**To:** Design. **Subject:** belt roadway inspection robot, kick-off

Mine operators still send people along belt conveyors to look for hot rollers, smoke and gas. We want a battery-driven robot that hangs from an overhead track and does that round alone. It includes its track, hangers and charging point. Plan for 120 a year, as a middle-priced product.

**Site**
- The mine strings a wire rope of 8 mm along the roadway. Everything we supply hangs from it.
- Robot, track and charging point stay within 130 mm either side of the rope and 700 mm below it.
- Bends go down to 2.5 m radius, slopes up to 20 degrees. The air is wet and full of coal dust.
- A flameproof 24 V supply is available at one end of the line.

**Duty**
- Patrol speed of at least 0.4 m/s.
- A round of 400 m out and 400 m back, every two hours, with nobody present.
- On-board supply of 11.1 V, rated at 60 W for travel.
- It stops and holds on the slope when power fails, when gas is found, or when someone below hits a stop.

**What it must sense**
- Pictures all round, from level to straight down.
- Thermal pictures over at least 80 degrees across the roadway.
- Methane, carbon monoxide, oxygen, smoke, temperature and sound, all sent by radio.

**Safety and handling**
- Gassy mine: IEC 60079, Group I. Enclosure IP54.
- The suspension carries a test pull of 600 N downward on the body.
- The robot weighs at most 17 kg, so that two people can lift it onto the track.

**Means**
We are a small mining-equipment maker. We have the usual machine shop, sheet-metal shop and printers, an assembly bench, and outside suppliers for castings, mouldings, extrusions, gears, springs, coatings and electronics.

# The design

**1. What the slope and the test pull ask**

At the limit of 17 kg the robot weighs 167 N. On 20 degrees that is 167 × sin 20 = 57 N along the track. About 10 N of rolling drag (estimate) makes it 67 N. Wet coal dust can bring tyre friction down to 0.3. Overhead, the body must take 600 N besides its own weight.

**2. A closed tube, gripped from outside**

An open channel with the carriage inside would collect coal. I take a galvanised steel tube, 50.8 × 38.1 × 2.4 mm, with hangers 850 mm apart. With 745 N at mid-span it bends at 745 × 850 / 4 / 4,590 mm³ = 34 MPa. That is the plain tube; the joint, whose splice is screwed only to the roof, is still to be calculated. The robot docks 290 mm past the last of that row, where it would lift the next hanger with 145 × 290 / 850 = 49 N and could tip the rail, so one more hanger stands right above its docking place.

A drive wheel on top, loaded only by weight, grips with 0.3 × 167 × cos 20 = 47 N. That is less than 57 N, so it slips. The wheel therefore presses up on the underside, and four rollers on top take the reaction. Their axles' ends leave 23 mm between them for the M10 hanger rods.

**3. The sprung bridge**

Two steel cheeks stand beside the rail and carry the rollers. They are pinned to a fork on the deck, 160 mm from the wheel's axis. An M6 stud, 224 mm from the pin, is pulled down by a spring.

- Spring: 3.5 mm wire, 10 coils, squeezed by 25 mm at 17.7 N/mm, gives about 445 N.
- Tyre: 445 × 224 / 160 = 623 N, less about 148 N for the weight, leaves 475 N.
- Pull takes some load off the tyre, about 0.6 N per newton (estimate). It slips at 0.3 × 475 / (1 + 0.3 × 0.6) = 121 N.

Under the test pull the stud needs (600 × 160 + 145 × 163) / 224 = 534 N. The spring yields 3 mm, then the tube on its seat meets the bracket and takes the rest. The stud sees 534 / 20.1 = 27 MPa.

Two release screws in the bridge, turned with a 5 mm key, part the tyre from the rail for fitting or towing. Neither brake holds then, and a slope pulls with 57 N, so each cheek has an 8 mm eye, level with the rollers, for a safety line, wound round the highest hanger in reach, close to the rail, before the tyre parts or the robot slides on, and kept taut from there as it moves.

The line, which isn't in the model yet, is to come in the box: climbing rope that stretches, with a steel screw link. If 100 mm of slack runs out over only 300 mm of rope, at about 80 N/mm (estimate), a runaway jerks with 57 + √(57² + 2 × 57 × 100 × 80) = 1,014 N. That bends the cheek's upright at 1,014 × 37 / 343 = 109 MPa; mild steel yields at 235 MPa. The line catches the hanger's rod 10 mm above the rail, but the thread that holds the rod begins 10 mm below the rail's top, so the rod sees 1,014 × 20 / 53 = 383 MPa. The rods are therefore of class 8.8, which yields at 640 MPa. Whether the rivet nut's seat in the 2.4 mm wall bears that bending has to be worked out before release.

**4. Travel drive**

| | Needed | Given |
|---|---|---|
| Pull | 67 N | 2 N m × 56/36 / 0.04 m = 78 N, rated 75 N |
| Speed | 0.4 m/s | 187 rpm × 36/56 × π × 0.08 m = 0.5 m/s at 12 V, so about 0.47 m/s at 11.1 V |
| Holding | 57 N | spring brake 0.3 × 16 × 56/36 / 0.04 = 187 N, so grip sets the limit |

The 12 mm shaft runs in two 6001 bearings. Under 475 N it bends at about 52 MPa at the keyway. A rubber pad in the tyre's groove is a second brake: 150 N × 0.6 × 37.4 / 40 = 84 N at the rail when dry. At a wet 0.3 it gives 42 N, so on 20 degrees it only helps the spring brake.

**5. Bends**

Four acetal guide wheels run along the flanks with 0.6 mm of play. Between them, in a bend of 2.5 m, the rail bows up to 3.4 mm at the cheeks' uprights. With the play, and the bridge's float of 0.5 mm in its fork, that is 4.5 mm of the 5.6 mm free.

**6. No spark in firedamp**

- A live conductor rail is out, and so are bare charging contacts. At the line's end a potted transmitter faces a potted receiver through the plastic cover, 10 mm apart.
- Light alloy can spark on rust. Hub, bracket and stop blocks are steel; aluminium stays inside hull, dome and pod.
- One battery would put the motor's current and the instruments on one circuit. Two packs of 5 Ah are never joined: one feeds only travel and its brake, the other feeds the rest from an intrinsically safe outlet.
- Stop button and gas trip share a loop. When it opens, the travel supply dies and the spring brake closes.
- A pack comes out only with a 4 mm key.

A steep round takes 800 m / 0.47 m/s = 28.4 min at 5.4 A, or 2.6 Ah. At 2.5 A that is back in 62 min. Charging slows near full, but a round needs only about half the pack, so it needn't be filled.

**7. Looking round and across**

The camera hangs in a dome. A slip ring lets it pan endlessly, and its tilt covers 0 to 90 degrees. Right under the hull, the lens would sit 38 mm above the pod's underside, and the pod would hide a field about 28 degrees wide along the rail, from level to 13 degrees down. A spacer therefore hangs the dome 50 mm lower. The thermal imager needs germanium, which is costly as a dome, so it sits in a drum behind a 20 mm window and swings behind a slot.

| Axis | Needed | Given |
|---|---|---|
| Pan | a few mN m: small head, ball bearings | 0.05 N m × 60/30 = 0.1 N m |
| Tilt | 0.004 N m: 38 g camera, 10 mm out of balance | 0.05 N m |
| Drum | wiper: 610 mm² × 5 kPa × 0.2 × 36 mm = 0.02 N m | 0.15 N m |

**8. A body that sheds water**

The hull is one bent strip of 1.52 mm stainless sheet, open at top and sides. Its top lips rest on the deck, so a pull on the hull bears on sheet and not on screws. The wheel's well has a kerb 6 mm above the deck and its own drain. Gaskets close covers, hatches and dome; felted holes drain the floor.

**9. Making 120 a year**

- **Sheet and plate** (hull, deck, tray, bays, cheeks): laser-cut, and bent where needed. Bend reliefs are bedded in sealant.
- **Side covers, end panels:** milled from flame-retardant, static-dissipative ABS. One cover fits both sides.
- **Drive bracket:** milled from steel, with walls taken down to 3 mm for weight. Both bearing seats are bored in one pass.
- **Shafts, posts, bezels, dome base:** turned.
- **Gears:** hobbed; the drive pair is case-hardened.
- **Tyre:** polyurethane moulded onto the hub.
- **Pod, dome spacer, yoke, cradle, shroud, hood:** printed, as they have deep hollows or curved walls and carry little. Paint seals pod and spacer.
- **Infrared band:** vacuum-formed, so both optical faces keep the sheet's gloss.
- **Bought:** motors, bearings, packs, charging pair, cameras, bubble, sensors, radio, slip ring, rope clamps, safety line.

**10. Leads**

Long cables are tied to a guard that keeps them off the gears. Travel current enters and leaves the potted drive board by screw-locked M12 connectors. Camera and tilt leads leave the dome through the slip ring, which a rubber collar holds in the spacer's floor, and rise through a 25 mm hole in the hull's floor, 9 mm clear of its edge. The other leads to dome and pod pass the hull's floor in grommets, which are then sealed.

**11. Assembly and service**

1. Lower the wheel into its well; add shaft, bearings, motor, gears and brake.
2. Screw the drive under the deck. Add bays, fork, hood, bridge, spring and guide wheels.
3. Fit sensors to the hull. Build the dome, with its spacer, and the pod aside and screw them on from below; the dome's band and bubble follow, as they cover its screws.
4. Fit the tray with its boards.
5. Slide the deck in from the side; connect the leads and fit the charging receiver.
6. Close the covers; draw the packs home.
7. Splice and hang the rail, hook in the safety line, slide the robot on, then fit stops and dock.

Changing the tyre is workshop work.

**12. Check against the brief**

| Target | Verdict |
|---|---|
| 8 mm rope | met: bought clamps of that size |
| 130 mm aside, 700 mm below | met: 112 mm at the dock, 649 mm at the dome's tip with its spacer |
| Bends of 2.5 m | missed in part: the robot passes them, with the tyre about 1 degree askew, but the model has no curved lengths of rail. How the tube is bent without its flanks swelling into the guide wheels' play, and where its splices and hangers go, has to be worked out |
| 20 degrees | not shown: 75 − 57 = 18 N is left for drag, and 10 N is only an estimate, with 475 N on the tyre and about 620 N on the rollers. Drag has to be measured; above 18 N, the pinion needs fewer teeth |
| 0.4 m/s | met: 0.47 m/s at 11.1 V |
| Round every two hours | met by calculation: 90 min |
| 24 V supply | met: the transmitter takes 24 V |
| 11.1 V, 60 W for travel | met: 5.4 A × 11.1 V = 60 W; instruments draw up to 20 W from their own pack |
| Stop and hold | met down to friction 0.3: 121 N of grip against 57 N |
| Camera view | met: pan is endless, tilt covers 0 to 90 degrees, and the lens's axis lies 50 − 38 = 12 mm below the pod's underside, more than the lens's radius of 7.5 mm |
| Thermal sweep | met: 90 degrees, 15 to one side and 75 to the other |
| Gases, smoke, temperature, sound, radio | sensors met with bought units; the Wi-Fi's reach along 400 m of roadway isn't shown, and access points have to be planned with the mine |
| 600 N | to be tested |
| 17 kg | estimated at 14.8 kg without cables; to be weighed |
| IP54 | to be tested |
| Group I | to be tested; only a test house can approve it |
| 120 a year | open: milling and printing hours have to be set against our machines |
| Middle price | not costed |

Weak spots still open:

- The motor's peak of 150 N exceeds the wet tyre's grip of 121 N, so hard starts can slip until the drive's current is limited to suit.
- The line's end reaches 170 mm past its last hanger. While the robot is slid on, its weight comes onto the rail about 110 mm past that hanger and lifts the next one with 145 × 110 / 300 = 53 N, so a temporary hanger near the rail's end has to be added; until then the installer must steady the rail at the dock.
- Robot and short test line together are declared at 23.4 kg. That is my estimate, so the figure may need correcting once weighed.

design.py (build123d, millimetres) builds the pieces and their assembly, and ends with product, the parts list, where each made piece names the folder of its shop programs. Its other words: bodies: what moves as one, the first standing still; joins: how the copies of a body hold; joints: a tree, each at 0 in the pose drawn; stops: copies that meet at the end of a range; couples: gears, screws, belts and cables; springs: their two ends; cables: drawn only; order: each copy with the way it comes from, and how far; show: about six seconds of the product at work; stands: false if it is held, hung or bolted down; mounted: what a wall, door or bench holds; yearly: how many are made in a year; spec: the ratings, loads, sizes and flows of such a product; drives: what moves each axis; tools: tool points with their payload; tolerances: datums, sizes and fits that matter, by piece. Part 1 of 5:

FILE: design.py
"""Rail-hung mine inspection robot: a battery carriage under a box rail, with a pan and tilt dome and a thermal pod."""

import math
from itertools import pairwise

from build123d import *


# Heights count from the hull's underside, lengths from the middle of the body; the sensor end faces -y.
SHEET, SHEET_BEND = 1.52, 1.6  # 16 gauge stainless, and its inside radius
PITCH = {2: 0.4, 2.5: 0.45, 3: 0.5, 4: 0.7, 5: 0.8, 6: 1, 10: 1.5, 14: 1.5}  # ISO coarse threads, and M14 fine
CLEAR = {2: 2.4, 3: 3.4, 4: 4.5, 5: 5.5, 6: 6.6, 10: 11}  # ISO 273 clearance holes
CLINCH = {4: (5.4, 7.9), 5: (6.4, 8.7)}  # self-clinching nuts: shank, body
INSERT = {2.5: (3.5, 4), 3: (4, 4), 4: (5, 6)}  # brass inserts for plastic: hole, length
EDGE = 0.5  # lead-in chamfers
EDGE_BREAK = 0.3  # on the hull's cut edges that a hand or a gasket meets; it is cut, but not drawn
GLUE_GAP = 0.1  # on the diameter of what is glued in

# Hull and deck; their laps, their bend reliefs and the feet of what stands on the deck are bedded in sealant, which is not drawn
BODY_L, BODY_H, HULL_W = 480, 170, 150
BEVEL_LOW, BEVEL_TOP, HULL_BEND = 26, 24, 3
END, SIDE = BODY_L / 2, HULL_W / 2
OPENING = 190  # the hull's top is open this far from the middle
FLANGE_H, FLANGE_END, RELIEF = 22, 204, 2  # side flanges that take the covers
FLANGE_BEND_END, FLANGE_EAR_LOW = OPENING - 5, 6  # their bends end short of the top lips, which so pass the punch; ears run on to the end screws
DECK_T, DECK_BEND, DECK_END = 1.9, 1.9, 210
DECK_TOP = BODY_H - SHEET
DECK_UNDER = DECK_TOP - DECK_T
DECK_SCREWS = [(x, y) for y in (-199, 199) for x in (-50, 50)]

# Side covers; they, the end panels, the hood, the dome's base and spacer and the pod are of a static-dissipative, flame-retardant grade, as a gassy mine asks
COVER_T, COVER_EDGE, COVER_CORNER = 8, 6, 8
HUMP_HALF, HUMP_H, HUMP_BLEND = 142, 27, 30
FIELD_RIM, FIELD_LOW, FIELD_TOP, FIELD_BEVEL, FIELD_HUMP_HALF, FIELD_DEEP, FIELD_CORNER = 24, 22, 150, 8, 126, 1.5, 7
SEAM, GASKET_T, GASKET_W, LAND_INSET = 1.4, 2, 8.5, 9  # the foam is squeezed to the seam's width
HOLLOW_INSET, HOLLOW_DEEP, HOLLOW_CORNER = 24, 3, 7  # pocket in the inner face
LOW_SCREW_Z, TOP_SCREW_Z = 13.5, 156
LOW_SCREWS, TOP_SCREWS = (-196, -127, 0, 127, 196), (-196, -148, 0, 148, 196)
COVER_SCREWS = [(y, LOW_SCREW_Z) for y in LOW_SCREWS] + [(y, TOP_SCREW_Z) for y in TOP_SCREWS]
COVER_SINK_D, COVER_SINK = 8.5, 2.5
VENT_Y, VENT_L, VENT_LOW, VENT_DEEP = -62, 108, 5, 0.8
VENT_SLOTS, VENT_PITCH, VENT_SLOT_W, VENT_SLOT_L, VENT_SLOT_Z = 8, 12, 2.4, 7, 16.5
FILTER_L, FILTER_W, FILTER_Z = 96, 11, 17.5  # felt behind the vent
RATING_L, RATING_H, RATING_T, RATING_CORNER, RATING_Y, RATING_Z = 136, 58, 1.21, 6, 128, 56  # 18 gauge, stiff enough to be tumbled

# Both end faces carry the same fittings
PORT_X, PORT_Z, LAMP_Z = 33, 48.5, 74.5
BEZEL_D, BEZEL_H, BEZEL_THREAD, BEZEL_PITCH, BEZEL_L = 28, 1.2, 24, 1, 14
BEZEL_MOUTH, BEZEL_THROAT, BEZEL_CONE = 23, 16.5, 7
BEZEL_PILOT, BEZEL_RELIEF_D, BEZEL_RELIEF_W = 1.8, 22.4, 1.5  # a plain pilot centres it in the sheet
BEZEL_GASKET_T, BEZEL_GAP = 1, 0.8  # flat rubber under the flange, free and squeezed
RANGER_D, RANGER_L = 18, 20
LAMP_D, LAMP_H, LAMP_THREAD, LAMP_L = 12, 1.5, 8, 14
PANEL_W, PANEL_H, PANEL_Z, PANEL_T, PANEL_CORNER = 88, 60, 116, 2, 2
PANEL_GAP, PANEL_GASKET_T = 1, 1.5
HATCH_Z, HATCH_PLAY, PLUG_L = 115, 1, 16  # the hull's opening for a pack, and the panel's plug that floats in it
LOOP_D, LOOP_X, LOOP_TOP, LOOP_BEND = 5, 24.5, 142.5, 7.5  # a bail that lies flat on the panel and folds out
LOOP_PIVOT_Z, LOOP_PIVOT_DEEP, LOOP_CRANK, LOOP_TAIL, LOOP_SWING = 104.5, 4.5, 45, 3.5, 80  # its legs are cranked into slots
LOOP_SLOT_W, LOOP_SLOT_DEEP, LOOP_PIN_D, LOOP_PIN_L, FINGER_BEVEL = 5.5, 9.5, 2.5, 20, 1.5
LOOP_RISE = LOOP_PIVOT_DEEP + LOOP_D / 2  # from the pivot out to the bail's plane
LOOP_LEAN = math.radians(LOOP_CRANK + LOOP_SWING - 90)  # of the legs, where the slots' lower ends stop them
LOOP_SLOT = (-(LOOP_PIVOT_DEEP * math.sin(LOOP_LEAN) + LOOP_D / 2) / math.cos(LOOP_LEAN), LOOP_RISE + LOOP_BEND / 2)
CATCH_W, CATCH_H, CATCH_T, CATCH_SQUEEZE = 16, 13, 3, 0.3  # a rubber block that keeps the bail shut
CATCH_Z = LOOP_TOP - LOOP_D / 2 + CATCH_SQUEEZE - CATCH_H / 2
SWITCH_X, SWITCH_Z, SWITCH_L = -58, 112, 24  # power switch on the far end

# Battery packs in their bays; they are charged in place at the dock, and come out only for service
PACK_W, PACK_H, PACK_L, PACK_CORNER, PACK_SOCKET_L = 76, 46, 118, 4, 6
PACK_KEY, PACK_NOSE = 10, 3  # one corner is cut off, so that it enters one way only; the nose is chamfered
PACK_FRONT = END + PANEL_GAP - PLUG_L
BAY_W, BAY_L, BAY_Y, BAY_FLANGE_X, BAY_MOUTH = 77.5, 72, 136, 60, 237  # its trough runs on to the hatch
BAY_FLOOR = HATCH_Z - PACK_H / 2
BAY_SCREWS = [(x, y) for y in (-24, 24) for x in (-52, 52)]
# A captive screw runs through each pack and draws it home against a block under the deck. A 4 mm key reaches it through the catch; its last turn out eases the pack off its plug
LOCK_Z, LOCK_Y, LOCK_SET, LOCK_WASHER_T = 131.5, 146, 1, 1  # the block is set LOCK_SET either way, to suit the panel's gasket
LOCK_KEY_HOLE, LOCK_ROOM_D, LOCK_ROOM_L, LOCK_THREAD, LOCK_MOUTH, LOCK_PLAY = 5, 10.4, 15.5, 13, 7, 1
LOCK_BLOCK_W, LOCK_BLOCK_H, LOCK_BLOCK_L, LOCK_BLOCK_SCREWS = 12.7, 41.275, 28, (-6, -22)
# Each pack has two outlets. The near bay's plug meets only the 12 A one, the far bay's only the intrinsically safe 2 A one
OUTLETS = {"drive": (-18, (16, 8), 7), "logic": (18, (10, 6), 4.5)}  # its place across the bay, its size, and half the pitch of its plug's screws
# Its charge inlet lies between them, and meets a charge plug in either bay; that plug's lead leaves slanting upward, clear of the clamp spring
PACK_SOCKETS, CHARGE_LEAD_RISE = {**OUTLETS, "charge": (1.5, (8, 6), 3.5)}, 45
PACK_SOCKET_Y, PACK_SOCKET_Z = PACK_FRONT - PACK_L - PACK_SOCKET_L, HATCH_Z - PACK_H / 4
PACK_PLUG_WALL, PACK_PLUG_L, PACK_PLUG_H, PACK_PLUG_MOUTH, PACK_PLUG_Y = 3, 17, 18, 5, 95
TONGUE_W, TONGUE_L = 64, 14

# Rail and hangers; of a line of some hundred metres, one cut length, one joint and one short end length are drawn
RAIL_W, RAIL_H, RAIL_Z = 50.8, 38.1, 190  # steel tube 2 x 1 1/2 inch
RAIL_T = 2.4  # 13 gauge
RAIL_NEAR, RAIL_JOINT, RAIL_FAR = -1000, -800, 420
RAIL_TOP, RAIL_ROOF = RAIL_Z + RAIL_H, RAIL_Z + RAIL_H - RAIL_T
RAIL_END_HOLES = (10, 30)  # from each end of every length: they take a splice or an end stop
SPLICE_L, SPLICE_T, SPLICE_LEG, SPLICE_PLAY = 100, 3.04, 28.5, 0.25  # a channel inside the tube, which leaves all four faces flush
HANGERS = (-50, -900, 250)  # the last stands above the docked robot
TAG_D, TAG_T, TAG_X, TAG_HOLDER_Z = 30, 3, 89, 264  # a position tag hangs beside the reader's path, face to face with it and outside the cover
ROD_L, ROPE_D, ROPE_Z = 290, 8, 502
CLAMP_W, CLAMP_L, CLAMP_T, CLAMP_CORNER, CLAMP_GAP = 44, 60, 13.5, 4, 2
CLAMP_BOLTS = [(x, y) for y in (-20, 20) for x in (-13, 13)]
RIVET_NUT_HOLE, RIVET_NUT_HEAD, RIVET_NUT_HEAD_T, RIVET_NUT_L, RIVET_NUT_NECK, RIVET_NUT_THREAD = 13, 14, 0.7, 19.8, 11, 10  # M10; its small head passes between the rollers
STOP_W, STOP_H, STOP_L = 15.875, 31.75, 40  # a block in each end of the line takes the screws of the stop plate and the cap
RAIL_CAP_SCREWS = (-16, -26)  # from the rail's roof
STOP_REACH, STOP_PLATE_T, STOP_STEM_W, STOP_HEAD_W, STOP_HEAD_L, STOP_CORNER = 90, 9.53, 20, 84, 16, 3  # the buffers meet the bridge while all guide wheels are on the rail
BUFFER_D, BUFFER_L = 15, 15

# Ball bearings: bore, outside, width
LOAD_BEARING, SHAFT_BEARING, GUIDE_BEARING = (8, 22, 7), (12, 28, 8), (5, 16, 5)  # 608, 6001, 625
PAN_BEARING, TILT_BEARING, POD_BEARING = (15, 24, 5), (3, 10, 4), (10, 19, 5)  # 6802, 623, 6800

# Hub, bracket and stop blocks are steel: light alloy can strike a spark from rust, and is used only inside the sealed hull, dome and pod (IEC 60079-0, Group I)
# Travel drive; heights in this block count from the wheel's axis
WHEEL_D, WHEEL_W, HUB_D, HUB_L, HUB_BOSS = 80, 38, 68, 42, 22
HUB_HOLES, HUB_HOLE_D, HUB_HOLE_CIRCLE = 6, 14, 44
HUB_RIM, HUB_WEB = 3, 4  # both faces are recessed between rim and boss
TYRE_SQUEEZE = 0.4  # under the clamp spring's load
TREAD_RELIEF_W, TREAD_RELIEF = 21, 2.6  # the groove in the tread's middle passes over the end magnets, even under full load
AXLE_Z = RAIL_Z - WHEEL_D / 2 + TYRE_SQUEEZE
BRACKET_W, BRACKET_TOP, BRACKET_LOW = 64, DECK_UNDER - AXLE_Z, -47
BRACKET_FRONT, BRACKET_REAR, BRACKET_NOSE_LOW = -64, 79, -16
WELL_W, WELL_L, WELL_CORNER, WELL_FLOOR = 44, 88, 9, -44
KERB_T, KERB_TOP, KERB_PLAY = 3, BRACKET_TOP + DECK_T + 6, 0.3  # the well's rim stands through the deck and keeps its water out
BRACKET_WAIST, FLANK_X, FLANK_CORNER = WELL_L / 2 + KERB_T, WELL_W / 2 + KERB_T, 5  # the well's walls are milled back to the kerb's thickness
FLANK_LIP, FLANK_PAD, FLANK_RIB, FLANK_PAD_LOW, FLANK_LUG_LOW = 3, 25, 10, -18, -2  # what stays: a lip under the deck, the bearings' pads, the motor plate's ribs and the screws' lugs
TAIL_W, TAIL_Y, TAIL_CORNER = 30, 63, 10  # behind its screws, the bracket is only as wide as the spring's seat needs
DRAIN_Y, DRAIN_BOSS_D, DRAIN_LOW = -32, 22, -54
PIVOT_Y, PIVOT_Z, PIVOT_D, STUD_Y = -160, 31, 6.4, 64
BRACKET_SCREWS = [(x, y) for y in (-56, 56) for x in (-25, 25)]
PLATE_T, PLATE_W, PLATE_TOP, PLATE_SINK_D, PLATE_SINK = 8, 54, 16, 8, 4.2
PLATE_SCREWS = [(y, z) for z in (-14, -36) for y in (-20, 20)]
BEARING_PROUD, PLATE_BORE = 2, 24  # the gear side's bearing is the motor plate's pilot
WAVE_D, WAVE_BORE, WAVE_T, WAVE_H = 27.6, 23, 0.3, 1.4  # a wave washer, 3.4 high when free, takes up the shaft's stack
CAP_L, CAP_W, CAP_BORE, CAP_SCREW_Y = 54, 32, 21, 20
SHAFT_D, COLLAR_D, SPACER_L = SHAFT_BEARING[0], 17, 3
SHAFT_START, SHAFT_END, GEAR_FLOAT = EDGE - BRACKET_W / 2, 55.5, 0.4
COLLAR_END = BRACKET_W / 2 + BEARING_PROUD - SHAFT_BEARING[2]
KEY_W, KEY_SEAT, KEY_TOP, WHEEL_KEY_L, GEAR_KEY_L, GEAR_KEY_X = 4, 3.5, 7.8, 20, 10, 45.5  # DIN 6885
MODULE, GEAR_TEETH, PINION_TEETH, BACKLASH = 1.5, 56, 36, 0.1
GEAR_X, GEAR_W, GEAR_HUB_D, GEAR_HUB_L, GEAR_FILLET = 42, 10, 22, 5, 1
GEAR_HOLES, GEAR_HOLE_D, GEAR_HOLE_CIRCLE = 6, 16, 50
PINION_W, PINION_HUB_L = 11, 8
PINION_X = GEAR_X + (GEAR_W - PINION_W) / 2
MOTOR_Z = -MODULE * (GEAR_TEETH + PINION_TEETH) / 2
MOTOR_D, MOTOR_L, MOTOR_PILOT, MOTOR_CIRCLE, MOTOR_SHAFT, MOTOR_SHAFT_L, MOTOR_FLAT = 42, 104, 25, 32, 10, 29, 4
CIRCLIP = {8: (7.6, 0.8, 0.9, 1.5, 3.2), 12: (11.5, 1, 1.1, 1.8, 3.3)}  # DIN 471: groove, thickness, groove width, back, lug
BRAKE_BORE, BRAKE_GAP, BRAKE_SCREW_X, BRAKE_FRAME, BRAKE_L = 22, 1, 18, 28, 34
SHOE_L, PAD_D, PAD_T, PAD_SQUEEZE = 11, 15, 4, 1  # pad and tyre give until the actuator stalls; the rest of the stroke takes up a thin pad
SHOE_Y = TREAD_RELIEF - WHEEL_D / 2 - BRAKE_GAP - PAD_T - SHOE_L
SHOE_RING, SHOE_GROOVE_D, SHOE_GROOVE_W, SHOE_GROOVE_AT = (19, 1.5), 19.5, 2, 3  # an O-ring keeps the well's water from the actuator
GEAR_SLOT_W, GEAR_SLOT_L = 13, 84
HOOD_R, HOOD_WALL, HOOD_FOOT_T, HOOD_FOOT_W, HOOD_FOOT_L, HOOD_SCREW_Y = 47, 2, 3, 22, 116, 52
HOOD_X = GEAR_X + GEAR_W / 2

# Bridge: two cheeks stand beside the rail, and their four rollers run on its top, either side of the hangers. Heights from the wheel's axis
CHEEK_X, CHEEK_T, CHEEK_H, CHEEK_CORNER = 31, 6.35, 14, 3  # CHEEK_X, the inner face, leaves room for curves of 2 m
CHEEK_ROOM = CHEEK_T + 0.4  # the plate stays as rolled: the axles' circlips and the fork leave room for a thick one
UPRIGHT_W, UPRIGHT_NECK = 18, 52
EYE_D, EYE_W, EYE_REACH = 8, 17, 16  # an ear beside the far roller's axle takes the safety line's link, above the rail's top
ROLLER_X, ROLLER_YS = 13.5, (-104, STUD_Y)
ROLLER_Z = RAIL_TOP - AXLE_Z + LOAD_BEARING[1] / 2
AXLE_D, AXLE_PRESS_D, AXLE_COLLAR_D, AXLE_END = LOAD_BEARING[0] - 0.02, LOAD_BEARING[0] + 0.03, 11, 2
AXLE_COLLAR_L = CHEEK_X - ROLLER_X - LOAD_BEARING[2]
BAR_L, BAR_T, BAR_SCREW_Y, BAR_THREAD, TIE_D = 36, 9, 13, 11, 9.525
LUG_W, LUG_FILLET, LUG_PLAY, RELEASE_X = 12, 2, 0.2, 44  # the stud bar's lugs reach out through notches in the cheeks
BRIDGE_SCREWS = (ROLLER_YS[0], STUD_Y - BAR_SCREW_Y, STUD_Y + BAR_SCREW_Y)
FORK_W, FORK_L, FORK_FOOT, FORK_GAP, FORK_EAR, PIVOT_R = 116, 18, 5, 2 * (CHEEK_X + CHEEK_ROOM) + 0.2, 6, 6
PIN_D, PIN_HALF, PIN_GROOVE, PIN_GROOVE_W = 6.35, 46.5, 5, 0.9  # the pin is ground bar
PIN_SEAT = FORK_GAP / 2 + FORK_EAR + 0.1
STUD_L, STUD_HOLE = 130, 8  # it stands 12 beyond the seat while the spring is free, so the grip nut starts by hand and comes off unloaded
STUD_SEAL_D, STUD_SEAL_BORE, STUD_SEAL_T = 16, 4.8, 3  # a wiper, stretched over the stud down to the thread's root
STUD_CAP_D, STUD_CAP_H, STUD_CAP_ROOM = 22, 4.6, 2.1
# 445 N here is 475 N at the tyre; 150 N of pull takes 90 N off that, and each millimetre of wear 35 N
SPRING_D, SPRING_WIRE, SPRING_COILS, SPRING_FREE, SPRING_FITTED, SPRING_SINK = 24, 3.5, 10, 80, 55, 2
SEAT_D, SEAT_T, SEAT_SPIGOT_D, SEAT_SPIGOT_L, SEAT_TUBE_D = 25, 3, 16.4, 5, 11
# Two release screws stand free above the deck, and catch the bridge when it is off the rail. Run down with a key, they part bridge and carriage
# until the seat's tube meets the bracket: the tyre is then clear, and the robot slides onto the rail, or is towed with its brakes on
RELEASE_L, RELEASE_GAP, RELEASE_LIFT = 25, 2.5, 3
BRIDGE_LIFT = math.degrees(RELEASE_LIFT / (STUD_Y + SEAT_TUBE_D / 2 - PIVOT_Y))

# Fittings on the deck
GUIDE_D, GUIDE_H, GUIDE_LIP, GUIDE_LIP_BORE, GUIDE_PLAY = 27, 12, 2, 12, 0.6  # the play lets it take curves of 2 m
POST_D, POST_L = 8, 30.5
POST_BORE, POST_FOOT_D, POST_FOOT_T, GUIDE_CAP_T, GUIDE_CAP_NECK = 5.2, 15, 2.5, 1, GUIDE_LIP + 0.5
GUIDE_X = RAIL_W / 2 + GUIDE_PLAY + GUIDE_D / 2
GUIDES = [(x, y) for y in (-181, 95) for x in (-GUIDE_X, GUIDE_X)]
HOLDER_X, HOLDER_Y, HOLDER_T, HOLDER_L, HOLDER_H, HOLDER_CORNER = 64.5, -140, 12.7, 96, 34.5, 2
READER_L, READER_H, READER_Y, READER_Z, READER_CORNER = 80, 15, 4, 24, 4
HOLDER_SCREWS = (-38, 38)
READER_SOCKET_AT, READER_SOCKET_H, READER_SOCKET_L, READER_PLUG_H, READER_PLUG_TAIL = (46, -78), 3, 12, 25, 16  # a sealed M8 connector
BRUSH_Y, BRUSH_SCREW_X, BRUSH_FOOT, BRUSH_W, BRUSH_GAP = -82, 27, 3, 42, 12  # it sweeps the tyre's two tracks
END_SWITCHES, END_SWITCH_TOP, END_SWITCH_L = [(0, -180), (0, 160)], 182, 30
END_STRIP, END_WARNING = (8, 90, 2), 80  # a magnet under the rail's middle holds the switch on from END_WARNING before the buffer up to it

# Under the floor
HEAD_D, HEAD_H, HEAD_X, HEAD_Y, HEAD_THREAD, HEAD_INSIDE = 34, 18, 28, 43, 25, 16
PROBE_D, PROBE_H, PROBE_AT = 16, 20, (30, 199)
STOP_BUTTON_AT, STOP_BUTTON_L, MIC_AT, MIC_L = (-36, -18), 24, (-2, 10), 14
SPEAKER_D, SPEAKER_H, SPEAKER_AT, GRILLE_HOLE, GRILLE_PITCH = 40, 10, (30, -18), 3, 6
DRAIN_WAY_D, LEAD_WAY_D = 18, 14  # the leads pass with their plugs on, and each way is then stopped with sealant
GROMMETS = {14: (10, 18, 2), 18: (14, 23, 2)}  # by their hole: bore, outside, flange
LEAD_WAY_BORE, LEAD_GROMMET_D, GROMMET_FLANGE = GROMMETS[LEAD_WAY_D]
HOSE_D, HOSE_BORE, HOSE_LOW = 14, 9.5, -3  # it runs straight down, so that it can be rodded from below
NIPPLE_D, NIPPLE_THREAD, NIPPLE_FLATS, NIPPLE_HEX, NIPPLE_TAIL, NIPPLE_STEM, NIPPLE_BARB, NIPPLE_BORE = 14, 10, 19, 6, 24, 10, 11.2, 7.5
WEEP_HOLES, WEEP_D, WEEP_FELT_D = [(-48, -198), (-48, 198)], 3, 10  # condensate leaves here

# Tray and electronics
TRAY_W, TRAY_L, TRAY_LIP, TRAY_POST = 134, 378, 20, 30
TRAY_Z = SHEET + TRAY_POST
TRAY_POSTS = [(x, y) for y in (-182, 0, 182) for x in (-55, 55)]
TRAY_WINDOW_W, TRAY_WINDOW_L, TRAY_WINDOW_Y, TRAY_WAY_D, TRAY_WAYS = 92, 107, 13.5, 18, (0, 30)
BOARD_T, BOARD_POST, BOARD_CORNER, BOARD_HOLE, BOARD_INSET, STANDOFF_D = 1.6, 10, 3, 3.2, 4.5, 4.2
BOARD_Z = TRAY_Z + BOARD_POST
BOARDS = {"controller": ((0, 124), (110, 96)), "drive": ((0, -76), (110, 70)), "switch": ((-25, -160), (44, 46)), "radio": ((25, -160), (44, 46))}
SOCKETS = {
    "controller": {"pan": (-37, -42), "pan home": (-28, -42), "tilt": (-12, -42), "pod": (4, -42), "pod home": (13, -42), "brake": (28, -42),
                   "link": (50, -23), "supply": (50, -3), "near bus": (50, 10.5), "reader": (50, 22.5), "near end": (50, 33.5),
                   "feedback": (-50, -23), "gas": (-50, -6), "smoke": (-50, 6), "far bus": (-50, 18), "probe": (-50, 30), "infrared": (-41, 10),
                   "far end": (-34, 42), "far lamps": (-24, 42), "near lamps": (-16, 42), "network": (-4, 42), "radio": (12, 42)},
    "drive": {"near pack": (-36, -28), "gas trip": (-18.5, -29), "stop": (-8, -29), "far pack": (2, -28), "power": (15, -29), "supply": (30, -29),
              "motor": (-24, 28), "holding brake": (-24, 32.4), "link": (50, 6), "pilot": (-36, -32.4)},
}
POT_RIM, POT_H, POT_WELL_H = 1, 13, 2  # the drive board is potted: beyond its edge, over it, and over it round the intrinsically safe sockets
POT_WELLS = [((7, -28.5), (64, 11)), ((50, 6), (8, 25))]
# The drive rail enters and leaves the potting by two screw-locked M12 power connectors, Ex e, one male and one female; their tails are soldered under it
POWER_SOCKETS = {"Supply": ("near pack", 90), "Motor": ("motor", 180)}  # the pads that each stands on, and the way its lead leaves
POWER_TAILS = {"near pack": (2, 6, 1.7), "motor": (3, 5.4, 1.4)}  # their solder holes: count, pitch, diameter
POWER_SOCKET_D, POWER_THREAD_L, POWER_PLUG_D, POWER_PLUG_H, POWER_TAIL_D, POWER_TAIL_L, POWER_TAIL_Z = 13, 8, 17, 20, 10, 15, 14
AERIAL_L, AERIAL_W, AERIAL_T, AERIAL_Y, AERIAL_Z = 80, 18, 1, -150, 75
SOCKET_H, MODULE_SOCKET_Y, MODULE_SOCKET_PITCH = 6, 10, 8
GUARD_L, GUARD_LOW, GUARD_TOP, GUARD_SCREW_Y, GUARD_SCREW_Z, LANE_X = 96, 36, 138, 36, 44, 72  # long cables run outside the guard, on LANE_X
TIE_SLOT, TIE_SLOTS, TIE_PITCH, TIE_Z = (5, 2.5), 5, 20, 92

# Dock. Against the far buffers, a potted receiver behind the -x cover faces a potted transmitter on an arm; they couple through the plastic, so no contact is bare
COIL_W, COIL_CORNER, COIL_Z = 72, 6, 102  # the face of each, and the height of its middle
DOCK_Y = RAIL_FAR - sum(RAIL_END_HOLES) / 2  # the arm shares the far stop plate's screws
DOCK_GAP, DOCK_ARM_W, DOCK_ARM_T, DOCK_ARM_END = 4, 35, 3.04, 8  # the gap lies between cover and transmitter
TRANSMITTER_T, TRANSMITTER_SCREWS, TRANSMITTER_THREAD = 20, (-22, 22), 10
INLET_X, INLET_D, INLET_H, INLET_L = -88, 16, 3, 10  # the transmitter's lead ends in an M12 connector on the arm, for the roadway's supply
DOCK_X = -SIDE - COVER_T - DOCK_GAP - TRANSMITTER_T  # the inner face of the arm's leg
RECEIVER_T, RECEIVER_BACK_W, RECEIVER_BACK_T, RECEIVER_SCREW_PITCH, RECEIVER_THREAD, RECEIVER_PLAY = 8.5, 48, 14, 60, 7.5, 0.3  # the play is that of its back in the holder
RECEIVER_SOCKETS, RECEIVER_SOCKET_H, RECEIVER_SOCKET_DEEP, RECEIVER_PLUG_L = (-12, 12), 8, 7, 25  # M8: the lower for the near pack, the upper for the far one
RECEIVER_FOOT_W, RECEIVER_FOOT_SCREWS = 48, (-16, 16)  # the holder stands on the tray's lip, as the guard does

# Geared steppers: can, its height, the shaft's offset, ear pitch, ear width, ear hole, shaft length, flats' length
SMALL_STEPPER, POD_STEPPER = (20, 16.5, 6, 27, 5, 2.6, 8, 5.5), (35, 19, 10, 42, 7, 3.3, 10, 7.5)
EAR_T, STEPPER_BOSS, STEPPER_SHAFT, STEPPER_FLATS = 0.8, 8, 5, 3
HALL = (4, 3, 1.5)  # home switches
MAGNET_D, MAGNET_H = 3, 2

# Dome
DOME_Y, DOME_D, DOME_TOP_D, BASE_H, BASE_CROWN = -124, 151, 144, 14, 40
DOME_DROP, SPACER_BORE, SPACER_FLOOR, SPACER_BOSS_D = 50, 132, 3, 12  # a spacer hangs the dome so low that the lens looks under the pod
BAND_LOW, BAND_LOW_D, BAND_CROWN = -34, 122, 90
RING_LOW, RING_LOW_D = -42, 102
BUBBLE_D, BUBBLE_Z, BALL_D, BALL_Z = 94, -50, 77, -54
LIFT = BUBBLE_D / 2 - BUBBLE_Z + DOME_DROP  # from the bubble's tip, the lowest point, to the hull's underside
RING_SCREW_CIRCLE, RING_SCREW_Z, RING_SCREW_ANGLES = 110, -37, (-20, 100, 220)
PIN_HOLE_D, PIN_HOLE_DEEP, PIN_HOLE_AT, PIN_HOLE_Z = 2, 3, -97, -10  # a blind hole in the base's rim
# The inside of the dome
CHAMBER_D, CHAMBER_DEEP, BASE_UNDER, BASE_HUB_D, BASE_HUB_LOW, BASE_HUB_BORE = 118, 8, -12, 38, -20, 21
BASE_LAND_D, BUBBLE_SEAL_D, DOME_SEAL_T, SEAL_SQUEEZED = 134, 120, 1.5, 1
DOME_SCREW_CIRCLE, DOME_SCREW_ANGLES, KEEPER_X = 126, (30, 150, 270), 15
DOME_WAY_D, DOME_LEAD_WAY, DOME_BUSH_D = 25, (-30, 38), 12
SLIP_RING_D, SLIP_RING_L, SLIP_RING_Z, SLIP_ROTOR_D, SLIP_ROTOR_L = 22, 26, 0.5, 7.8, 9
COLLAR_OUTSIDE, COLLAR_T, COLLAR_GRIP = 40, 10, 0.6  # a rubber collar holds the slip ring and shuts the spacer's floor round it
BAFFLE_D, BAFFLE_WALL, BAFFLE_NOTCH, BAFFLE_NOTCH_AT = 116.4, 1.2, 4, 164  # a black cup between the lamps and the lens; it also spaces the band from the base
BAND_WALL, BAND_CORNER, BAND_BORE, BAND_TOP = 2.5, 5.5, 88, -BASE_H - SEAL_SQUEEZED
BASE_PILOT_D, BASE_PILOT_H, BASE_RECESS_D = 142, 2, 139  # a ring on the base centres the band and its seal
BUBBLE_WALL, BUBBLE_FLANGE_D, BUBBLE_FLANGE_T = 2, 103, 2
PAN_MODULE, PAN_TEETH, PAN_PINION_TEETH, PAN_BACKLASH = 0.8, 60, 30, 0.08
PAN_CENTRES = PAN_MODULE * (PAN_TEETH + PAN_PINION_TEETH) / 2
PAN_GEAR_TOP, PAN_GEAR_W, SPINDLE_COLLAR, SPINDLE_LOW, SPINDLE_BORE, SPINDLE_SCREW_Z, PAN_MAGNET_R = -0.7, 4.5, 17.5, -30, 8, -27, 20
PAN_PINION_W, PAN_PINION_HUB_D, PAN_PINION_HUB_L, PAN_PINION_SLOT, PAN_MOTOR_HOLE = 6, 8.5, 2.5, STEPPER_FLATS - 0.06, 10
YOKE_TOP, YOKE_PLATE_T, YOKE_HUB, YOKE_ARM_W, YOKE_RIB_T, BACK_RIB = -21, 3, 25, 34, 6, 23
MOTOR_ARM, BEARING_ARM, EAR_BOSS_D, EAR_BOSS_L = (16, 19), (-21.2, -17.2), 5.5, 5
TILT_SEAT = -17  # where the cradle bears on its bearing's inner ring
TILT_LEAD_Z, TILT_BORE = -32, TILT_BEARING[1] + 0.03  # the bearing is glued in
SHROUD_WALL, SHROUD_TOP, SHROUD_SLOT, SHROUD_SCREW_Z = 1.4, -33, 19, -41
CAMERA_W, CAMERA_L, LENS_D, LENS_REACH, CAMERA_SCREW = 21, 32, 15, 34, 7.8
CRADLE_WALL, CRADLE_PLAY, TILT_MAGNET_R = 2.3, 0.2, 9
CRADLE_W = CAMERA_W + 2 * (CRADLE_PLAY + CRADLE_WALL)
TILT_RANGE, OVERRUN = (0, 90), 3  # below level; the stops of tilt and drum lie OVERRUN beyond their working ranges
TILT_RIB_W, TILT_RIB_FROM, TILT_RIB_REACH = 3, 9, 2  # a rib on the cradle runs in a notch of the motor's arm
IR_R, IR_W, IR_ARC, IR_DIODES = 64, 10, 100, 4  # one arc between each two screws
IR_DIP, IR_DIODE_R, IR_DIODE_Z = 40, 61.5, 2.2  # the diodes look outward, square through the band, and spread from level to straight down
PAN_POSE, TILT_POSE = 90, 30

# Pod; lengths in this block count from its near face, heights from the drum's axis
POD_Y, POD_W, POD_L, POD_DROP, POD_EDGE, POD_BRACKET_T = 76, 82, 74, 92, 3, 3.04
POD_Z = POD_W / 2 - POD_DROP
POD_TOP = -POD_Z - POD_BRACKET_T
POD_WINDOW_Y, POD_SLOT_W, POD_SLOT = 51.5, 22, (32, -88)  # the slot's ends from straight down
# The inside of the pod
POD_WALL, POD_LID_T, POD_LID_LIP, POD_LID_PLAY, POD_RAIL_W, POD_RAIL_H = 3, 2.4, 2, 0.3, 12, 9
POD_SCREWS, INSERT_DEEP = [(x, y) for y in (14, 54) for x in (-31, 31)], 9
POD_WAYS, POD_COLLAR_D, POD_COLLAR_H = (13, 63), 14.5, POD_BRACKET_T - 0.8 * GROMMET_FLANGE  # each collar squeezes a grommet by a fifth
POD_BRACKET_W, POD_BRACKET_L, POD_EAR_W, POD_EAR_SPAN, POD_EARS, POD_SINK_D = 74, 68, 28, 104, (-7, 81), 9
LID_SCREW_X, LID_SCREW_Z = 32, 41
CARRIER_Y, CARRIER_T, CARRIER_W, CARRIER_R, CARRIER_BORE, CARRIER_SCREW_X = 23.5, 12, 50, 15, 16, 14
DRUM_D, DRUM_L, DRUM_WALL, DRUM_DISC, DRUM_GAP, DRUM_COLLAR, DRUM_MAGNET_R = 71.6, 28, 5, 3, 2, 12.5, 20
CARRIER_SEAT = POD_BEARING[1] + 0.03  # the outer rings slip in, and are glued
DRUM_RANGE, STOP_PIN_D, STOP_PIN_L, STOP_PIN_R, STOP_SLOT_W, STOP_SLOT_DEEP = (-15, 75), 3, 8, 14, 3.6, 3.5  # a pin in the drum runs in an arc of the carrier
DRUM_RELIEF_D, DRUM_RELIEF, DRUM_SLOT = 6, 6.5, (STEPPER_SHAFT + 0.1, STEPPER_FLATS + 0.1)
DRUM_Y = CARRIER_Y + CARRIER_T + DRUM_GAP
# The wiper round the slot is soft open-cell polyurethane foam, 5 kPa at its squeeze of a quarter to a third, faced with PTFE film: on 610 mm2 it drags 0.02 N m, and 0.04 N m when dusty
WIPER_R, WIPER_T, WIPER_END = POD_W / 2 - POD_WALL, 3, 5  # its ends in degrees
WIPER_ARC = POD_SLOT[0] - POD_SLOT[1] + 2 * WIPER_END
WINDOW_D, WINDOW_T, WINDOW_SEAT, WINDOW_BORE = 20, 1, 33.2, 17
CORE_W, CORE_BACK, CORE_FRONT, CORE_LENS_D, CORE_REACH, CORE_SCREW = 22, 12, 15, 17, 29, 8

# Fastener heads: diameter or flats, height, key
CAP_HEAD = {2: (3.8, 2, 1.5), 2.5: (4.5, 2.5, 2), 3: (5.5, 3, 2.5), 4: (7, 4, 3), 5: (8.5, 5, 4), 6: (10, 6, 5)}
BUTTON_HEAD = {3: (5.7, 1.65, 2), 4: (7.6, 2.2, 2.5), 5: (9.5, 2.75, 3), 6: (10.5, 3.3, 4)}
PAN_HEAD = {2.2: (4.2, 1.8), 2.9: (5.5, 2.4)}
NUT, NYLON_NUT_H = {6: (10, 5.2), 10: (16, 8.4)}, {6: 7}
LOCK_NUT = {8: (10, 2.5, 0.75), 10: (12, 2.5, 0.75), 12: (15, 2.5, 1), 16: (19, 2.5, 1), 24: (30, 3.5, 1), 25: (30, 3.5, 1)}  # flats, height, pitch

UP, DOWN, RIGHT, LEFT, FAR, NEAR = (0, 0, 1), (0, 0, -1), (1, 0, 0), (-1, 0, 0), (0, 1, 0), (0, -1, 0)
ON, UNDER = (Align.CENTER, Align.CENTER, Align.MIN), (Align.CENTER, Align.CENTER, Align.MAX)


# ---------------------------------------------------------------- shared sketches and cutters

def facing(point, way=UP, across=None):
    """A place whose z points along way."""
    return Plane(point, x_dir=across or (FAR if way in (RIGHT, LEFT) else RIGHT), z_dir=way).location


def polar(diameter, angle):
    return diameter / 2 * math.cos(math.radians(angle)), diameter / 2 * math.sin(math.radians(angle))


def strip(points, thick, radius):
    """The section of bent sheet: one face follows the points, the other lies to its left."""
    corners = [Vector(p) for p in points]
    ways = [(b - a).normalized() for a, b in pairwise(corners)]
    lefts = [Vector(-w.Y, w.X) for w in ways]
    mitres = [lefts[0], *((a + b) / (1 + a.dot(b)) for a, b in pairwise(lefts)), lefts[-1]]
    others = [c + m * thick for c, m in zip(corners, mitres)]
    with BuildSketch() as section:
        Polygon(*corners, *reversed(others), align=None)
        for k, (a, b) in enumerate(pairwise(ways), 1):
            outside, inside = (corners[k], others[k]) if a.cross(b).Z > 0 else (others[k], corners[k])
            fillet(section.vertices().sort_by_distance(outside)[0], radius + thick)
            fillet(section.vertices().sort_by_distance(inside)[0], radius)
    return section.sketch


def body_corners(inset=0):
    """The body seen from the side, from the top of the near end round the bottom."""
    less = inset * (2 - math.sqrt(2))
    end, top, low, high = END - inset, BODY_H - inset, BEVEL_LOW - less, BEVEL_TOP - less
    near = [(high - end, top), (-end, top - high), (-end, inset + low), (low - end, inset)]
    return near + [(-y, z) for y, z in reversed(near)]


def body_outline(inset, radius):
    with BuildSketch() as outline:
        Polygon(*body_corners(inset), align=None)
        fillet(outline.vertices(), radius)
    return outline.sketch


def humped(corners, half, radius):
    """An outline whose top rises in an arc at the middle."""
    top = corners[0][1]
    with BuildSketch() as outline:
        with BuildLine():
            Polyline((-half, top), *corners, (half, top))
            ThreePointArc((half, top), (0, top + HUMP_H), (-half, top))
        make_face()
        fillet([v for v in outline.vertices() if abs(v.X) > half + 1], radius)
        fillet([v for v in outline.vertices() if abs(abs(v.X) - half) < 0.01], HUMP_BLEND)
    return outline.sketch


def u_outline(width, top):
    """Round below about the origin, square above."""
    with BuildSketch() as outline:
        Circle(width / 2)
        with Locations((0, top / 2)):
            Rectangle(width, top)
        with Locations((0, top)):
            Rectangle(width, width, align=(Align.CENTER, Align.MIN), mode=Mode.SUBTRACT)
    return outline.sketch


def pack_outline(play=0):
    """A pack seen from outside, y up."""
    x, y, key = PACK_W / 2 + play, PACK_H / 2 + play, PACK_KEY + play * (2 - math.sqrt(2))
    with BuildSketch() as outline:
        Polygon((-x, -y), (x, -y), (x, y - key), (x - key, y), (-x, y), align=None)
        fillet(outline.vertices(), PACK_CORNER)
    return outline.sketch


def well_outline(beyond=0):
    with BuildSketch() as outline:
        RectangleRounded(WELL_W + 2 * beyond, WELL_L + 2 * beyond, WELL_CORNER + beyond)
    return outline.sketch


def gear_outline(module, teeth, backlash):
    """Involute teeth of 20 degrees, the first on +x."""
    pitch = module * teeth / 2
    base, tip, root = pitch * math.cos(math.radians(20)), pitch + module, pitch - 1.25 * module
    involute = lambda r: math.tan(a := math.acos(min(base / r, 1))) - a
    half = lambda r: (math.pi * module / 2 - backlash) / (2 * pitch) + involute(pitch) - involute(r)
    point = lambda r, a: (r * math.cos(a), r * math.sin(a))
    radii, step = [root + (tip - root) * k / 5 for k in range(6)], 2 * math.pi / teeth
    with BuildLine() as tooth:
        Spline(*[point(r, -half(r)) for r in radii])
        ThreePointArc(point(tip, -half(tip)), point(tip, 0), point(tip, half(tip)))
        Spline(*[point(r, half(r)) for r in reversed(radii)])
        ThreePointArc(point(root, half(root)), point(root, step / 2), point(root, step - half(root)))
    with BuildSketch() as outline:
        make_face([edge.rotate(Axis.Z, k * 360 / teeth) for k in range(teeth) for edge in tooth.edges()])
    return outline.sketch


def tap_drill_depth(d, depth):
    return depth + 3 * PITCH[d]


def tapped(d, depth):
    """The room of a blind tapped hole below z = 0, with its tap drill's run-on."""
    with BuildPart() as room:
        Cylinder(d / 2, depth, align=UNDER)
        Cylinder((d - PITCH[d]) / 2, tap_drill_depth(d, depth), align=UNDER)
    return room.part


def rims(shape, diameter, *heights):
    """The circular edges of that diameter about z, at those heights."""
    circles = shape.edges().filter_by(GeomType.CIRCLE)
    return [e for e in circles if abs(e.radius - diameter / 2) < 0.004 and math.hypot(e.arc_center.X, e.arc_center.Y) < 0.01 and any(abs(e.arc_center.Z - z) < 0.01 for z in heights)]


def board_holes(name):
    width, length = BOARDS[name][1]
    return [(i * (width / 2 - BOARD_INSET), j * (length / 2 - BOARD_INSET)) for j in (-1, 1) for i in (-1, 1)]


BOARD_SCREWS = [(x + u, y + v) for name, ((x, y), _) in BOARDS.items() for u, v in board_holes(name)]
BAY_DECK_SCREWS = [(x, end * BAY_Y + y) for end in (-1, 1) for x, y in BAY_SCREWS]
FORK_SCREWS = [(x, y) for x, y in BAY_DECK_SCREWS if y == PIVOT_Y]  # the fork shares them with the near bay
SPLICE_SCREWS = [side * y for side in (-1, 1) for y in RAIL_END_HOLES]
BUFFER_SEATS = [facing((side * (CHEEK_X + CHEEK_T / 2), 0, STOP_PLATE_T / 2), NEAR) for side in (-1, 1)]
BLOCK_SCREWS = [(0, end * (LOCK_Y + y)) for end in (-1, 1) for y in LOCK_BLOCK_SCREWS]
PACK_PLUG_SCREWS = {name: [(x + side * half, PACK_PLUG_Y - BAY_Y) for side in (-1, 1)] for name, (x, _, half) in PACK_SOCKETS.items()}
TRAVEL = tuple(y - end * (STOP_REACH + BUFFER_L + UPRIGHT_W / 2) - roller for end, y, roller in zip((-1, 1), (RAIL_NEAR, RAIL_FAR), ROLLER_YS))
RECEIVER_Y = DOCK_Y - TRAVEL[1]
RECEIVER_SCREWS = [(i * RECEIVER_SCREW_PITCH / 2, j * RECEIVER_SCREW_PITCH / 2) for j in (-1, 1) for i in (-1, 1)]

RECEIVER_SEATS = [facing((-RECEIVER_BACK_W / 2, y, RECEIVER_SOCKET_H), LEFT) for y in RECEIVER_SOCKETS]
TRAY_LIP_HOLES = [(1, -GUARD_SCREW_Y), (1, GUARD_SCREW_Y)] + [(-1, RECEIVER_Y + y) for y in RECEIVER_FOOT_SCREWS]  # the side, and the place along it
MOTOR_SCREWS = [(y, MOTOR_Z + z) for y, z in (polar(MOTOR_CIRCLE, a) for a in (45, 135, 225, 315))]
HOOD_SCREWS = [(HOOD_X, -HOOD_SCREW_Y), (HOOD_X, HOOD_SCREW_Y)]
BRUSH_SCREWS = [(-BRUSH_SCREW_X, BRUSH_Y), (BRUSH_SCREW_X, BRUSH_Y)]
DOME_SCREWS = [polar(DOME_SCREW_CIRCLE, a) for a in DOME_SCREW_ANGLES]
FLOOR_NUTS = [(x, DOME_Y + y) for x, y in DOME_SCREWS] + [(0, POD_Y + y) for y in POD_EARS]
LEAD_WAYS = [(DOME_LEAD_WAY[0], DOME_Y + DOME_LEAD_WAY[1])] + [(0, POD_Y + y) for y in POD_WAYS]
RING_SCREWS = [polar(RING_SCREW_CIRCLE, a) for a in RING_SCREW_ANGLES]
PAN_MOTOR_SCREWS = [(side * SMALL_STEPPER[3] / 2, PAN_CENTRES + SMALL_STEPPER[2]) for side in (-1, 1)]
POD_MOTOR_SCREWS = [(side * POD_STEPPER[3] / 2, POD_STEPPER[2]) for side in (-1, 1)]


# ---------------------------------------------------------------- rail and hangers

def track(length, *hangers):
    """A length of rail from y = 0, its underside on z = 0."""
    with BuildPart() as rail:
        with BuildSketch(Plane.XZ):
            with Locations((0, RAIL_H / 2)):
                RectangleRounded(RAIL_W, RAIL_H, 2 * RAIL_T)
                RectangleRounded(RAIL_W - 2 * RAIL_T, RAIL_H - 2 * RAIL_T, RAIL_T, mode=Mode.SUBTRACT)
        extrude(amount=-length)
        with Locations(*[(0, y, RAIL_H) for y in hangers]):
            Hole(RIVET_NUT_HOLE / 2, RAIL_T)
        with Locations(*[(0, y, RAIL_H) for edge in RAIL_END_HOLES for y in (edge, length - edge)]):
            Hole(CLEAR[5] / 2, RAIL_T)
    return rail.part


def make_rail():
    return track(RAIL_FAR - RAIL_JOINT, *[y - RAIL_JOINT for y in HANGERS if y > RAIL_JOINT])


def make_end_rail():
    return track(RAIL_JOINT - RAIL_NEAR, HANGERS[1] - RAIL_NEAR)


def make_rail_splice():
    """Hangs under the rail's roof, z = 0."""
    half, low = RAIL_W / 2 - RAIL_T - SPLICE_PLAY, -SPLICE_T - SPLICE_LEG
    section = strip([(half, low), (half, 0), (-half, 0), (-half, low)], SPLICE_T, SPLICE_T)
    with BuildPart() as splice:
        extrude(Plane.XZ * section, SPLICE_L / 2, both=True)
        with Locations(*[(0, y) for y in SPLICE_SCREWS]):
            Hole(CLINCH[5][0] / 2)
    return splice.part


def make_tag_holder():
    """Clamped between two nuts on a hanger's rod; its leg hangs down beside the robot."""
    leg, low = TAG_X + TAG_T, DECK_TOP + READER_Z - TAG_D / 2 - TAG_HOLDER_Z
    section = strip([(-TAG_D / 2, 0), (leg, 0), (leg, low)], SHEET, SHEET_BEND)
    with BuildPart() as holder:
        extrude(Plane.XZ * section, TAG_D / 2, both=True)
        fillet([*holder.edges().filter_by(Axis.Z).group_by(Axis.X)[0], *holder.edges().filter_by(Axis.X).group_by(Axis.Z)[0]], TAG_D / 3)
        Hole(CLEAR[10] / 2)
    return holder.part


def make_stop_plate():
    """Lies on the rail's top, z = 0; its two buffers sit on y = 0, and the rail ends at y = STOP_REACH."""
    with BuildPart() as plate:
        with BuildSketch() as outline:
            Rectangle(STOP_HEAD_W, STOP_HEAD_L, align=(Align.CENTER, Align.MIN))
            Rectangle(STOP_STEM_W, STOP_REACH, align=(Align.CENTER, Align.MIN))
            fillet([v for v in outline.vertices() if v.Y > 1], STOP_CORNER)
        extrude(amount=STOP_PLATE_T)
        with Locations(*[(0, STOP_REACH - y) for y in RAIL_END_HOLES]):
            Hole(CLEAR[5] / 2)
        with Locations(*BUFFER_SEATS):
            add(tapped(4, 11.5), mode=Mode.SUBTRACT)
    return plate.part


def make_stop_block():
    """Hangs under the rail's roof, z = 0; the rail ends at y = 0."""
    with BuildPart() as block:
        Box(STOP_W, STOP_L, STOP_H, align=(Align.CENTER, Align.MAX, Align.MAX))
        with Locations(*[(0, -y, 0) for y in RAIL_END_HOLES]):
            add(tapped(5, 9.5), mode=Mode.SUBTRACT)
        with Locations(*[facing((0, 0, z), FAR) for z in RAIL_CAP_SCREWS]):
            add(tapped(4, 8), mode=Mode.SUBTRACT)
    return block.part


def make_rail_cap():
    """Shuts the rail's end; y counts up from the rail's roof."""
    with BuildPart() as cap:
        with BuildSketch():
            with Locations((0, RAIL_T - RAIL_H / 2)):
                RectangleRounded(RAIL_W, RAIL_H, 2 * RAIL_T)
            with Locations(*[(0, z) for z in RAIL_CAP_SCREWS]):
                Circle(CLEAR[4] / 2, mode=Mode.SUBTRACT)
        extrude(amount=SHEET)
    return cap.part


def make_dock_arm():
    """Lies on the far stop plate, z = 0; its leg hangs down beside the robot and carries the transmitter."""
    middle = COIL_Z - RAIL_TOP - STOP_PLATE_T
    section = strip([(DOCK_X, middle + TRANSMITTER_SCREWS[0] - DOCK_ARM_END), (DOCK_X, 0), (STOP_STEM_W / 2, 0)], DOCK_ARM_T, DOCK_ARM_T)
    with BuildPart() as arm:
        extrude(Plane.XZ * section, DOCK_ARM_W / 2, both=True)
        fillet([*arm.edges().filter_by(Axis.Z).group_by(Axis.X)[-1], *arm.edges().filter_by(Axis.X).group_by(Axis.Z)[0]], STOP_CORNER)
        with Locations(*[(0, RAIL_FAR - y - DOCK_Y) for y in RAIL_END_HOLES]):
            Hole(CLEAR[5] / 2)
        with Locations((INLET_X, 0)):
            Hole(12.2 / 2)
        with Locations(*[facing((DOCK_X, 0, middle + z), RIGHT) for z in TRANSMITTER_SCREWS]):
            Hole(CLEAR[4] / 2)
    return arm.part


# ---------------------------------------------------------------- hull, deck and covers

def make_hull():
    band = strip([(-OPENING, BODY_H), *body_corners(), (OPENING, BODY_H)], SHEET, HULL_BEND)
    flanges = strip([(-SIDE, FLANGE_H), (-SIDE, 0), (SIDE, 0), (SIDE, FLANGE_H)], SHEET, SHEET_BEND)
    floor_holes = [
        (DOME_WAY_D, [(0, DOME_Y)]),
        (LEAD_WAY_D, LEAD_WAYS),
        (CLINCH[4][0], FLOOR_NUTS),
        (CLEAR[4], TRAY_POSTS),
        (HEAD_THREAD + 0.3, [(-HEAD_X, HEAD_Y), (HEAD_X, HEAD_Y)]),
        (12.2, [PROBE_AT, MIC_AT]),
        (16.2, [STOP_BUTTON_AT]),
        (DRAIN_WAY_D, [(0, DRAIN_Y)]),
        (WEEP_D, WEEP_HOLES),
    ]
    with BuildPart() as hull:
        extrude(Plane.YZ * band, SIDE, both=True)
        with Locations((-SIDE, 0, 0), (SIDE, 0, 0)):
            Box(2 * (SHEET + SHEET_BEND + 1), 2 * (FLANGE_BEND_END + RELIEF), 2 * SHEET, mode=Mode.SUBTRACT)  # bend reliefs
        extrude(Plane.XZ * flanges, FLANGE_BEND_END, both=True)
        with Locations(*[(side * (SIDE - SHEET / 2), 0, FLANGE_EAR_LOW) for side in (-1, 1)]):
            Box(SHEET, 2 * FLANGE_END, FLANGE_H - FLANGE_EAR_LOW, align=ON)  # the ears
        with BuildSketch():
            for diameter, places in floor_holes:
                with Locations(*places):
                    Circle(diameter / 2)
            with Locations(SPEAKER_AT):
                with GridLocations(GRILLE_PITCH, GRILLE_PITCH, 4, 4):
                    Circle(GRILLE_HOLE / 2)
        extrude(amount=SHEET, mode=Mode.SUBTRACT)
        with BuildSketch(Plane.XZ):  # through both ends
            with Locations((-PORT_X, PORT_Z), (PORT_X, PORT_Z)):
                Circle((BEZEL_THREAD + 0.3) / 2)
            with Locations((-PORT_X, LAMP_Z), (PORT_X, LAMP_Z)):
                Circle((LAMP_THREAD + 0.2) / 2)
        extrude(amount=END, both=True, mode=Mode.SUBTRACT)
        with BuildSketch(*[Plane(facing((0, end * END, HATCH_Z), (0, end, 0), (-end, 0, 0))) for end in (-1, 1)]):
            add(pack_outline(HATCH_PLAY))
        extrude(amount=-SHEET, mode=Mode.SUBTRACT)
        with Locations(facing((SWITCH_X, END, SWITCH_Z), FAR)):
            Hole(16.2 / 2, SHEET)
        with Locations(*[(x, y, BODY_H) for x, y in DECK_SCREWS]):
            Hole(CLEAR[4] / 2, SHEET)
        with Locations(*[facing((0, y, LOW_SCREW_Z), RIGHT) for y in LOW_SCREWS]):
            Hole(CLINCH[4][0] / 2)
    return hull.part


def make_deck():
    """Its top is on z = 0."""
    section = strip([(SIDE, -FLANGE_H), (SIDE, 0), (-SIDE, 0), (-SIDE, -FLANGE_H)], DECK_T, DECK_BEND)
    holes = [
        (CLINCH[4][0], DECK_SCREWS + HOOD_SCREWS + BRUSH_SCREWS),
        (CLINCH[5][0], GUIDES),
        (CLEAR[4], BAY_DECK_SCREWS + [(HOLDER_X, HOLDER_Y + y) for y in HOLDER_SCREWS]),
        (CLEAR[6], BRACKET_SCREWS),
        (STUD_HOLE, [(0, STUD_Y)]),
        (10.2, [READER_SOCKET_AT]),
        (12.2, END_SWITCHES),
    ]
    with BuildPart() as deck:
        extrude(Plane.XZ * section, DECK_END, both=True)
        with BuildSketch():
            add(well_outline(KERB_T + KERB_PLAY))
            with Locations((HOOD_X, 0)):
                RectangleRounded(GEAR_SLOT_W, GEAR_SLOT_L, 1)
            for diameter, places in holes:
                with Locations(*places):
                    Circle(diameter / 2)
            with Locations(*BLOCK_SCREWS):
                SlotCenterToCenter(2 * LOCK_SET, CLEAR[4], rotation=90)
        extrude(amount=-DECK_T, mode=Mode.SUBTRACT)
        with Locations(*[facing((0, y, TOP_SCREW_Z - DECK_TOP), RIGHT) for y in TOP_SCREWS]):
            Hole(CLINCH[4][0] / 2)
    return deck.part


def vent_outline():
    with BuildSketch() as outline:
        with Locations((VENT_Y, FIELD_LOW)):
            RectangleRounded(VENT_L, 2 * (FIELD_LOW - VENT_LOW), HOLLOW_CORNER / 2)
    return outline.sketch


def make_side_cover():
    """x runs along the body, y up, z outward from the hull's flanges. One piece serves both sides."""
    end = END - FIELD_RIM
    near = [(FIELD_BEVEL - end, FIELD_TOP), (-end, FIELD_TOP - FIELD_BEVEL), (-end, FIELD_LOW + FIELD_BEVEL), (FIELD_BEVEL - end, FIELD_LOW)]
    field = humped(near + [(-y, z) for y, z in reversed(near)], FIELD_HUMP_HALF, FIELD_CORNER)
    with BuildPart() as cover:
        extrude(Plane.XY.offset(SEAM) * humped(body_corners(), HUMP_HALF, COVER_CORNER), COVER_T - SEAM, dir=UP)
        fillet(cover.edges().group_by(Axis.Z)[-1], COVER_EDGE)
        extrude(body_outline(LAND_INSET, COVER_CORNER), SEAM, dir=UP)  # the land inside the gasket
        extrude(Plane.XY.offset(COVER_T) * field, FIELD_DEEP, dir=DOWN, mode=Mode.SUBTRACT)
        with BuildSketch():
            add(body_outline(HOLLOW_INSET, HOLLOW_CORNER))
            with Locations((VENT_Y, FILTER_Z + FILTER_W / 2)):
                RectangleRounded(FILTER_L + 6, 2 * FILTER_W, HOLLOW_CORNER / 2)
        extrude(amount=HOLLOW_DEEP, mode=Mode.SUBTRACT)
        extrude(Plane.XY.offset(COVER_T) * vent_outline(), VENT_DEEP, dir=DOWN, mode=Mode.SUBTRACT)
        with BuildSketch():
            with Locations((VENT_Y, VENT_SLOT_Z)):
                with GridLocations(VENT_PITCH, 0, VENT_SLOTS, 1):
                    SlotOverall(VENT_SLOT_L, VENT_SLOT_W, rotation=90)
        extrude(amount=COVER_T, mode=Mode.SUBTRACT)
        with Locations(*[(y, z, COVER_T) for y, z in COVER_SCREWS]):
            CounterBoreHole(CLEAR[4] / 2, COVER_SINK_D / 2, COVER_SINK)
    return cover.part


def make_cover_gasket():
    with BuildPart() as gasket:
        with BuildSketch():
            add(body_outline(0, COVER_CORNER))
            add(body_outline(GASKET_W, COVER_CORNER), mode=Mode.SUBTRACT)
        extrude(amount=GASKET_T)
    return gasket.part


def make_vent_filter():
    with BuildPart() as felt:
        with BuildSketch():
            RectangleRounded(FILTER_L, FILTER_W, 2)
        extrude(amount=HOLLOW_DEEP)
    return felt.part


def make_weep_filter():
    with BuildPart() as felt:
        Cylinder(WEEP_FELT_D / 2, HOLLOW_DEEP, align=ON)
    return felt.part


def make_rating_plate():
    with BuildPart() as plate:
        with BuildSketch():
            RectangleRounded(RATING_L, RATING_H, RATING_CORNER)
        extrude(amount=RATING_T)
    return plate.part


def make_port_bezel():
    """Its flange sits on z = 0 and looks to +z."""
    with BuildPart() as bezel:
        Cylinder(BEZEL_D / 2, BEZEL_H, align=ON)
        Cylinder(BEZEL_THREAD / 2, BEZEL_L, align=UNDER)
        chamfer(rims(bezel, BEZEL_D, BEZEL_H), EDGE)
        chamfer(rims(bezel, BEZEL_THREAD, -BEZEL_L), 0.8 * BEZEL_PITCH)
        with BuildSketch(Plane.XY.offset(-BEZEL_PILOT)):
            Circle(BEZEL_D / 2)
            Circle(BEZEL_RELIEF_D / 2, mode=Mode.SUBTRACT)
        extrude(amount=-BEZEL_RELIEF_W, mode=Mode.SUBTRACT)
        with Locations((0, 0, BEZEL_H - BEZEL_CONE)):
            Cone(BEZEL_THROAT / 2, BEZEL_MOUTH / 2, BEZEL_CONE, align=ON, mode=Mode.SUBTRACT)
            Cylinder((RANGER_D + 0.1) / 2, BEZEL_L, align=UNDER, mode=Mode.SUBTRACT)
        chamfer(rims(bezel, RANGER_D + 0.1, -BEZEL_L), EDGE)
    return bezel.part
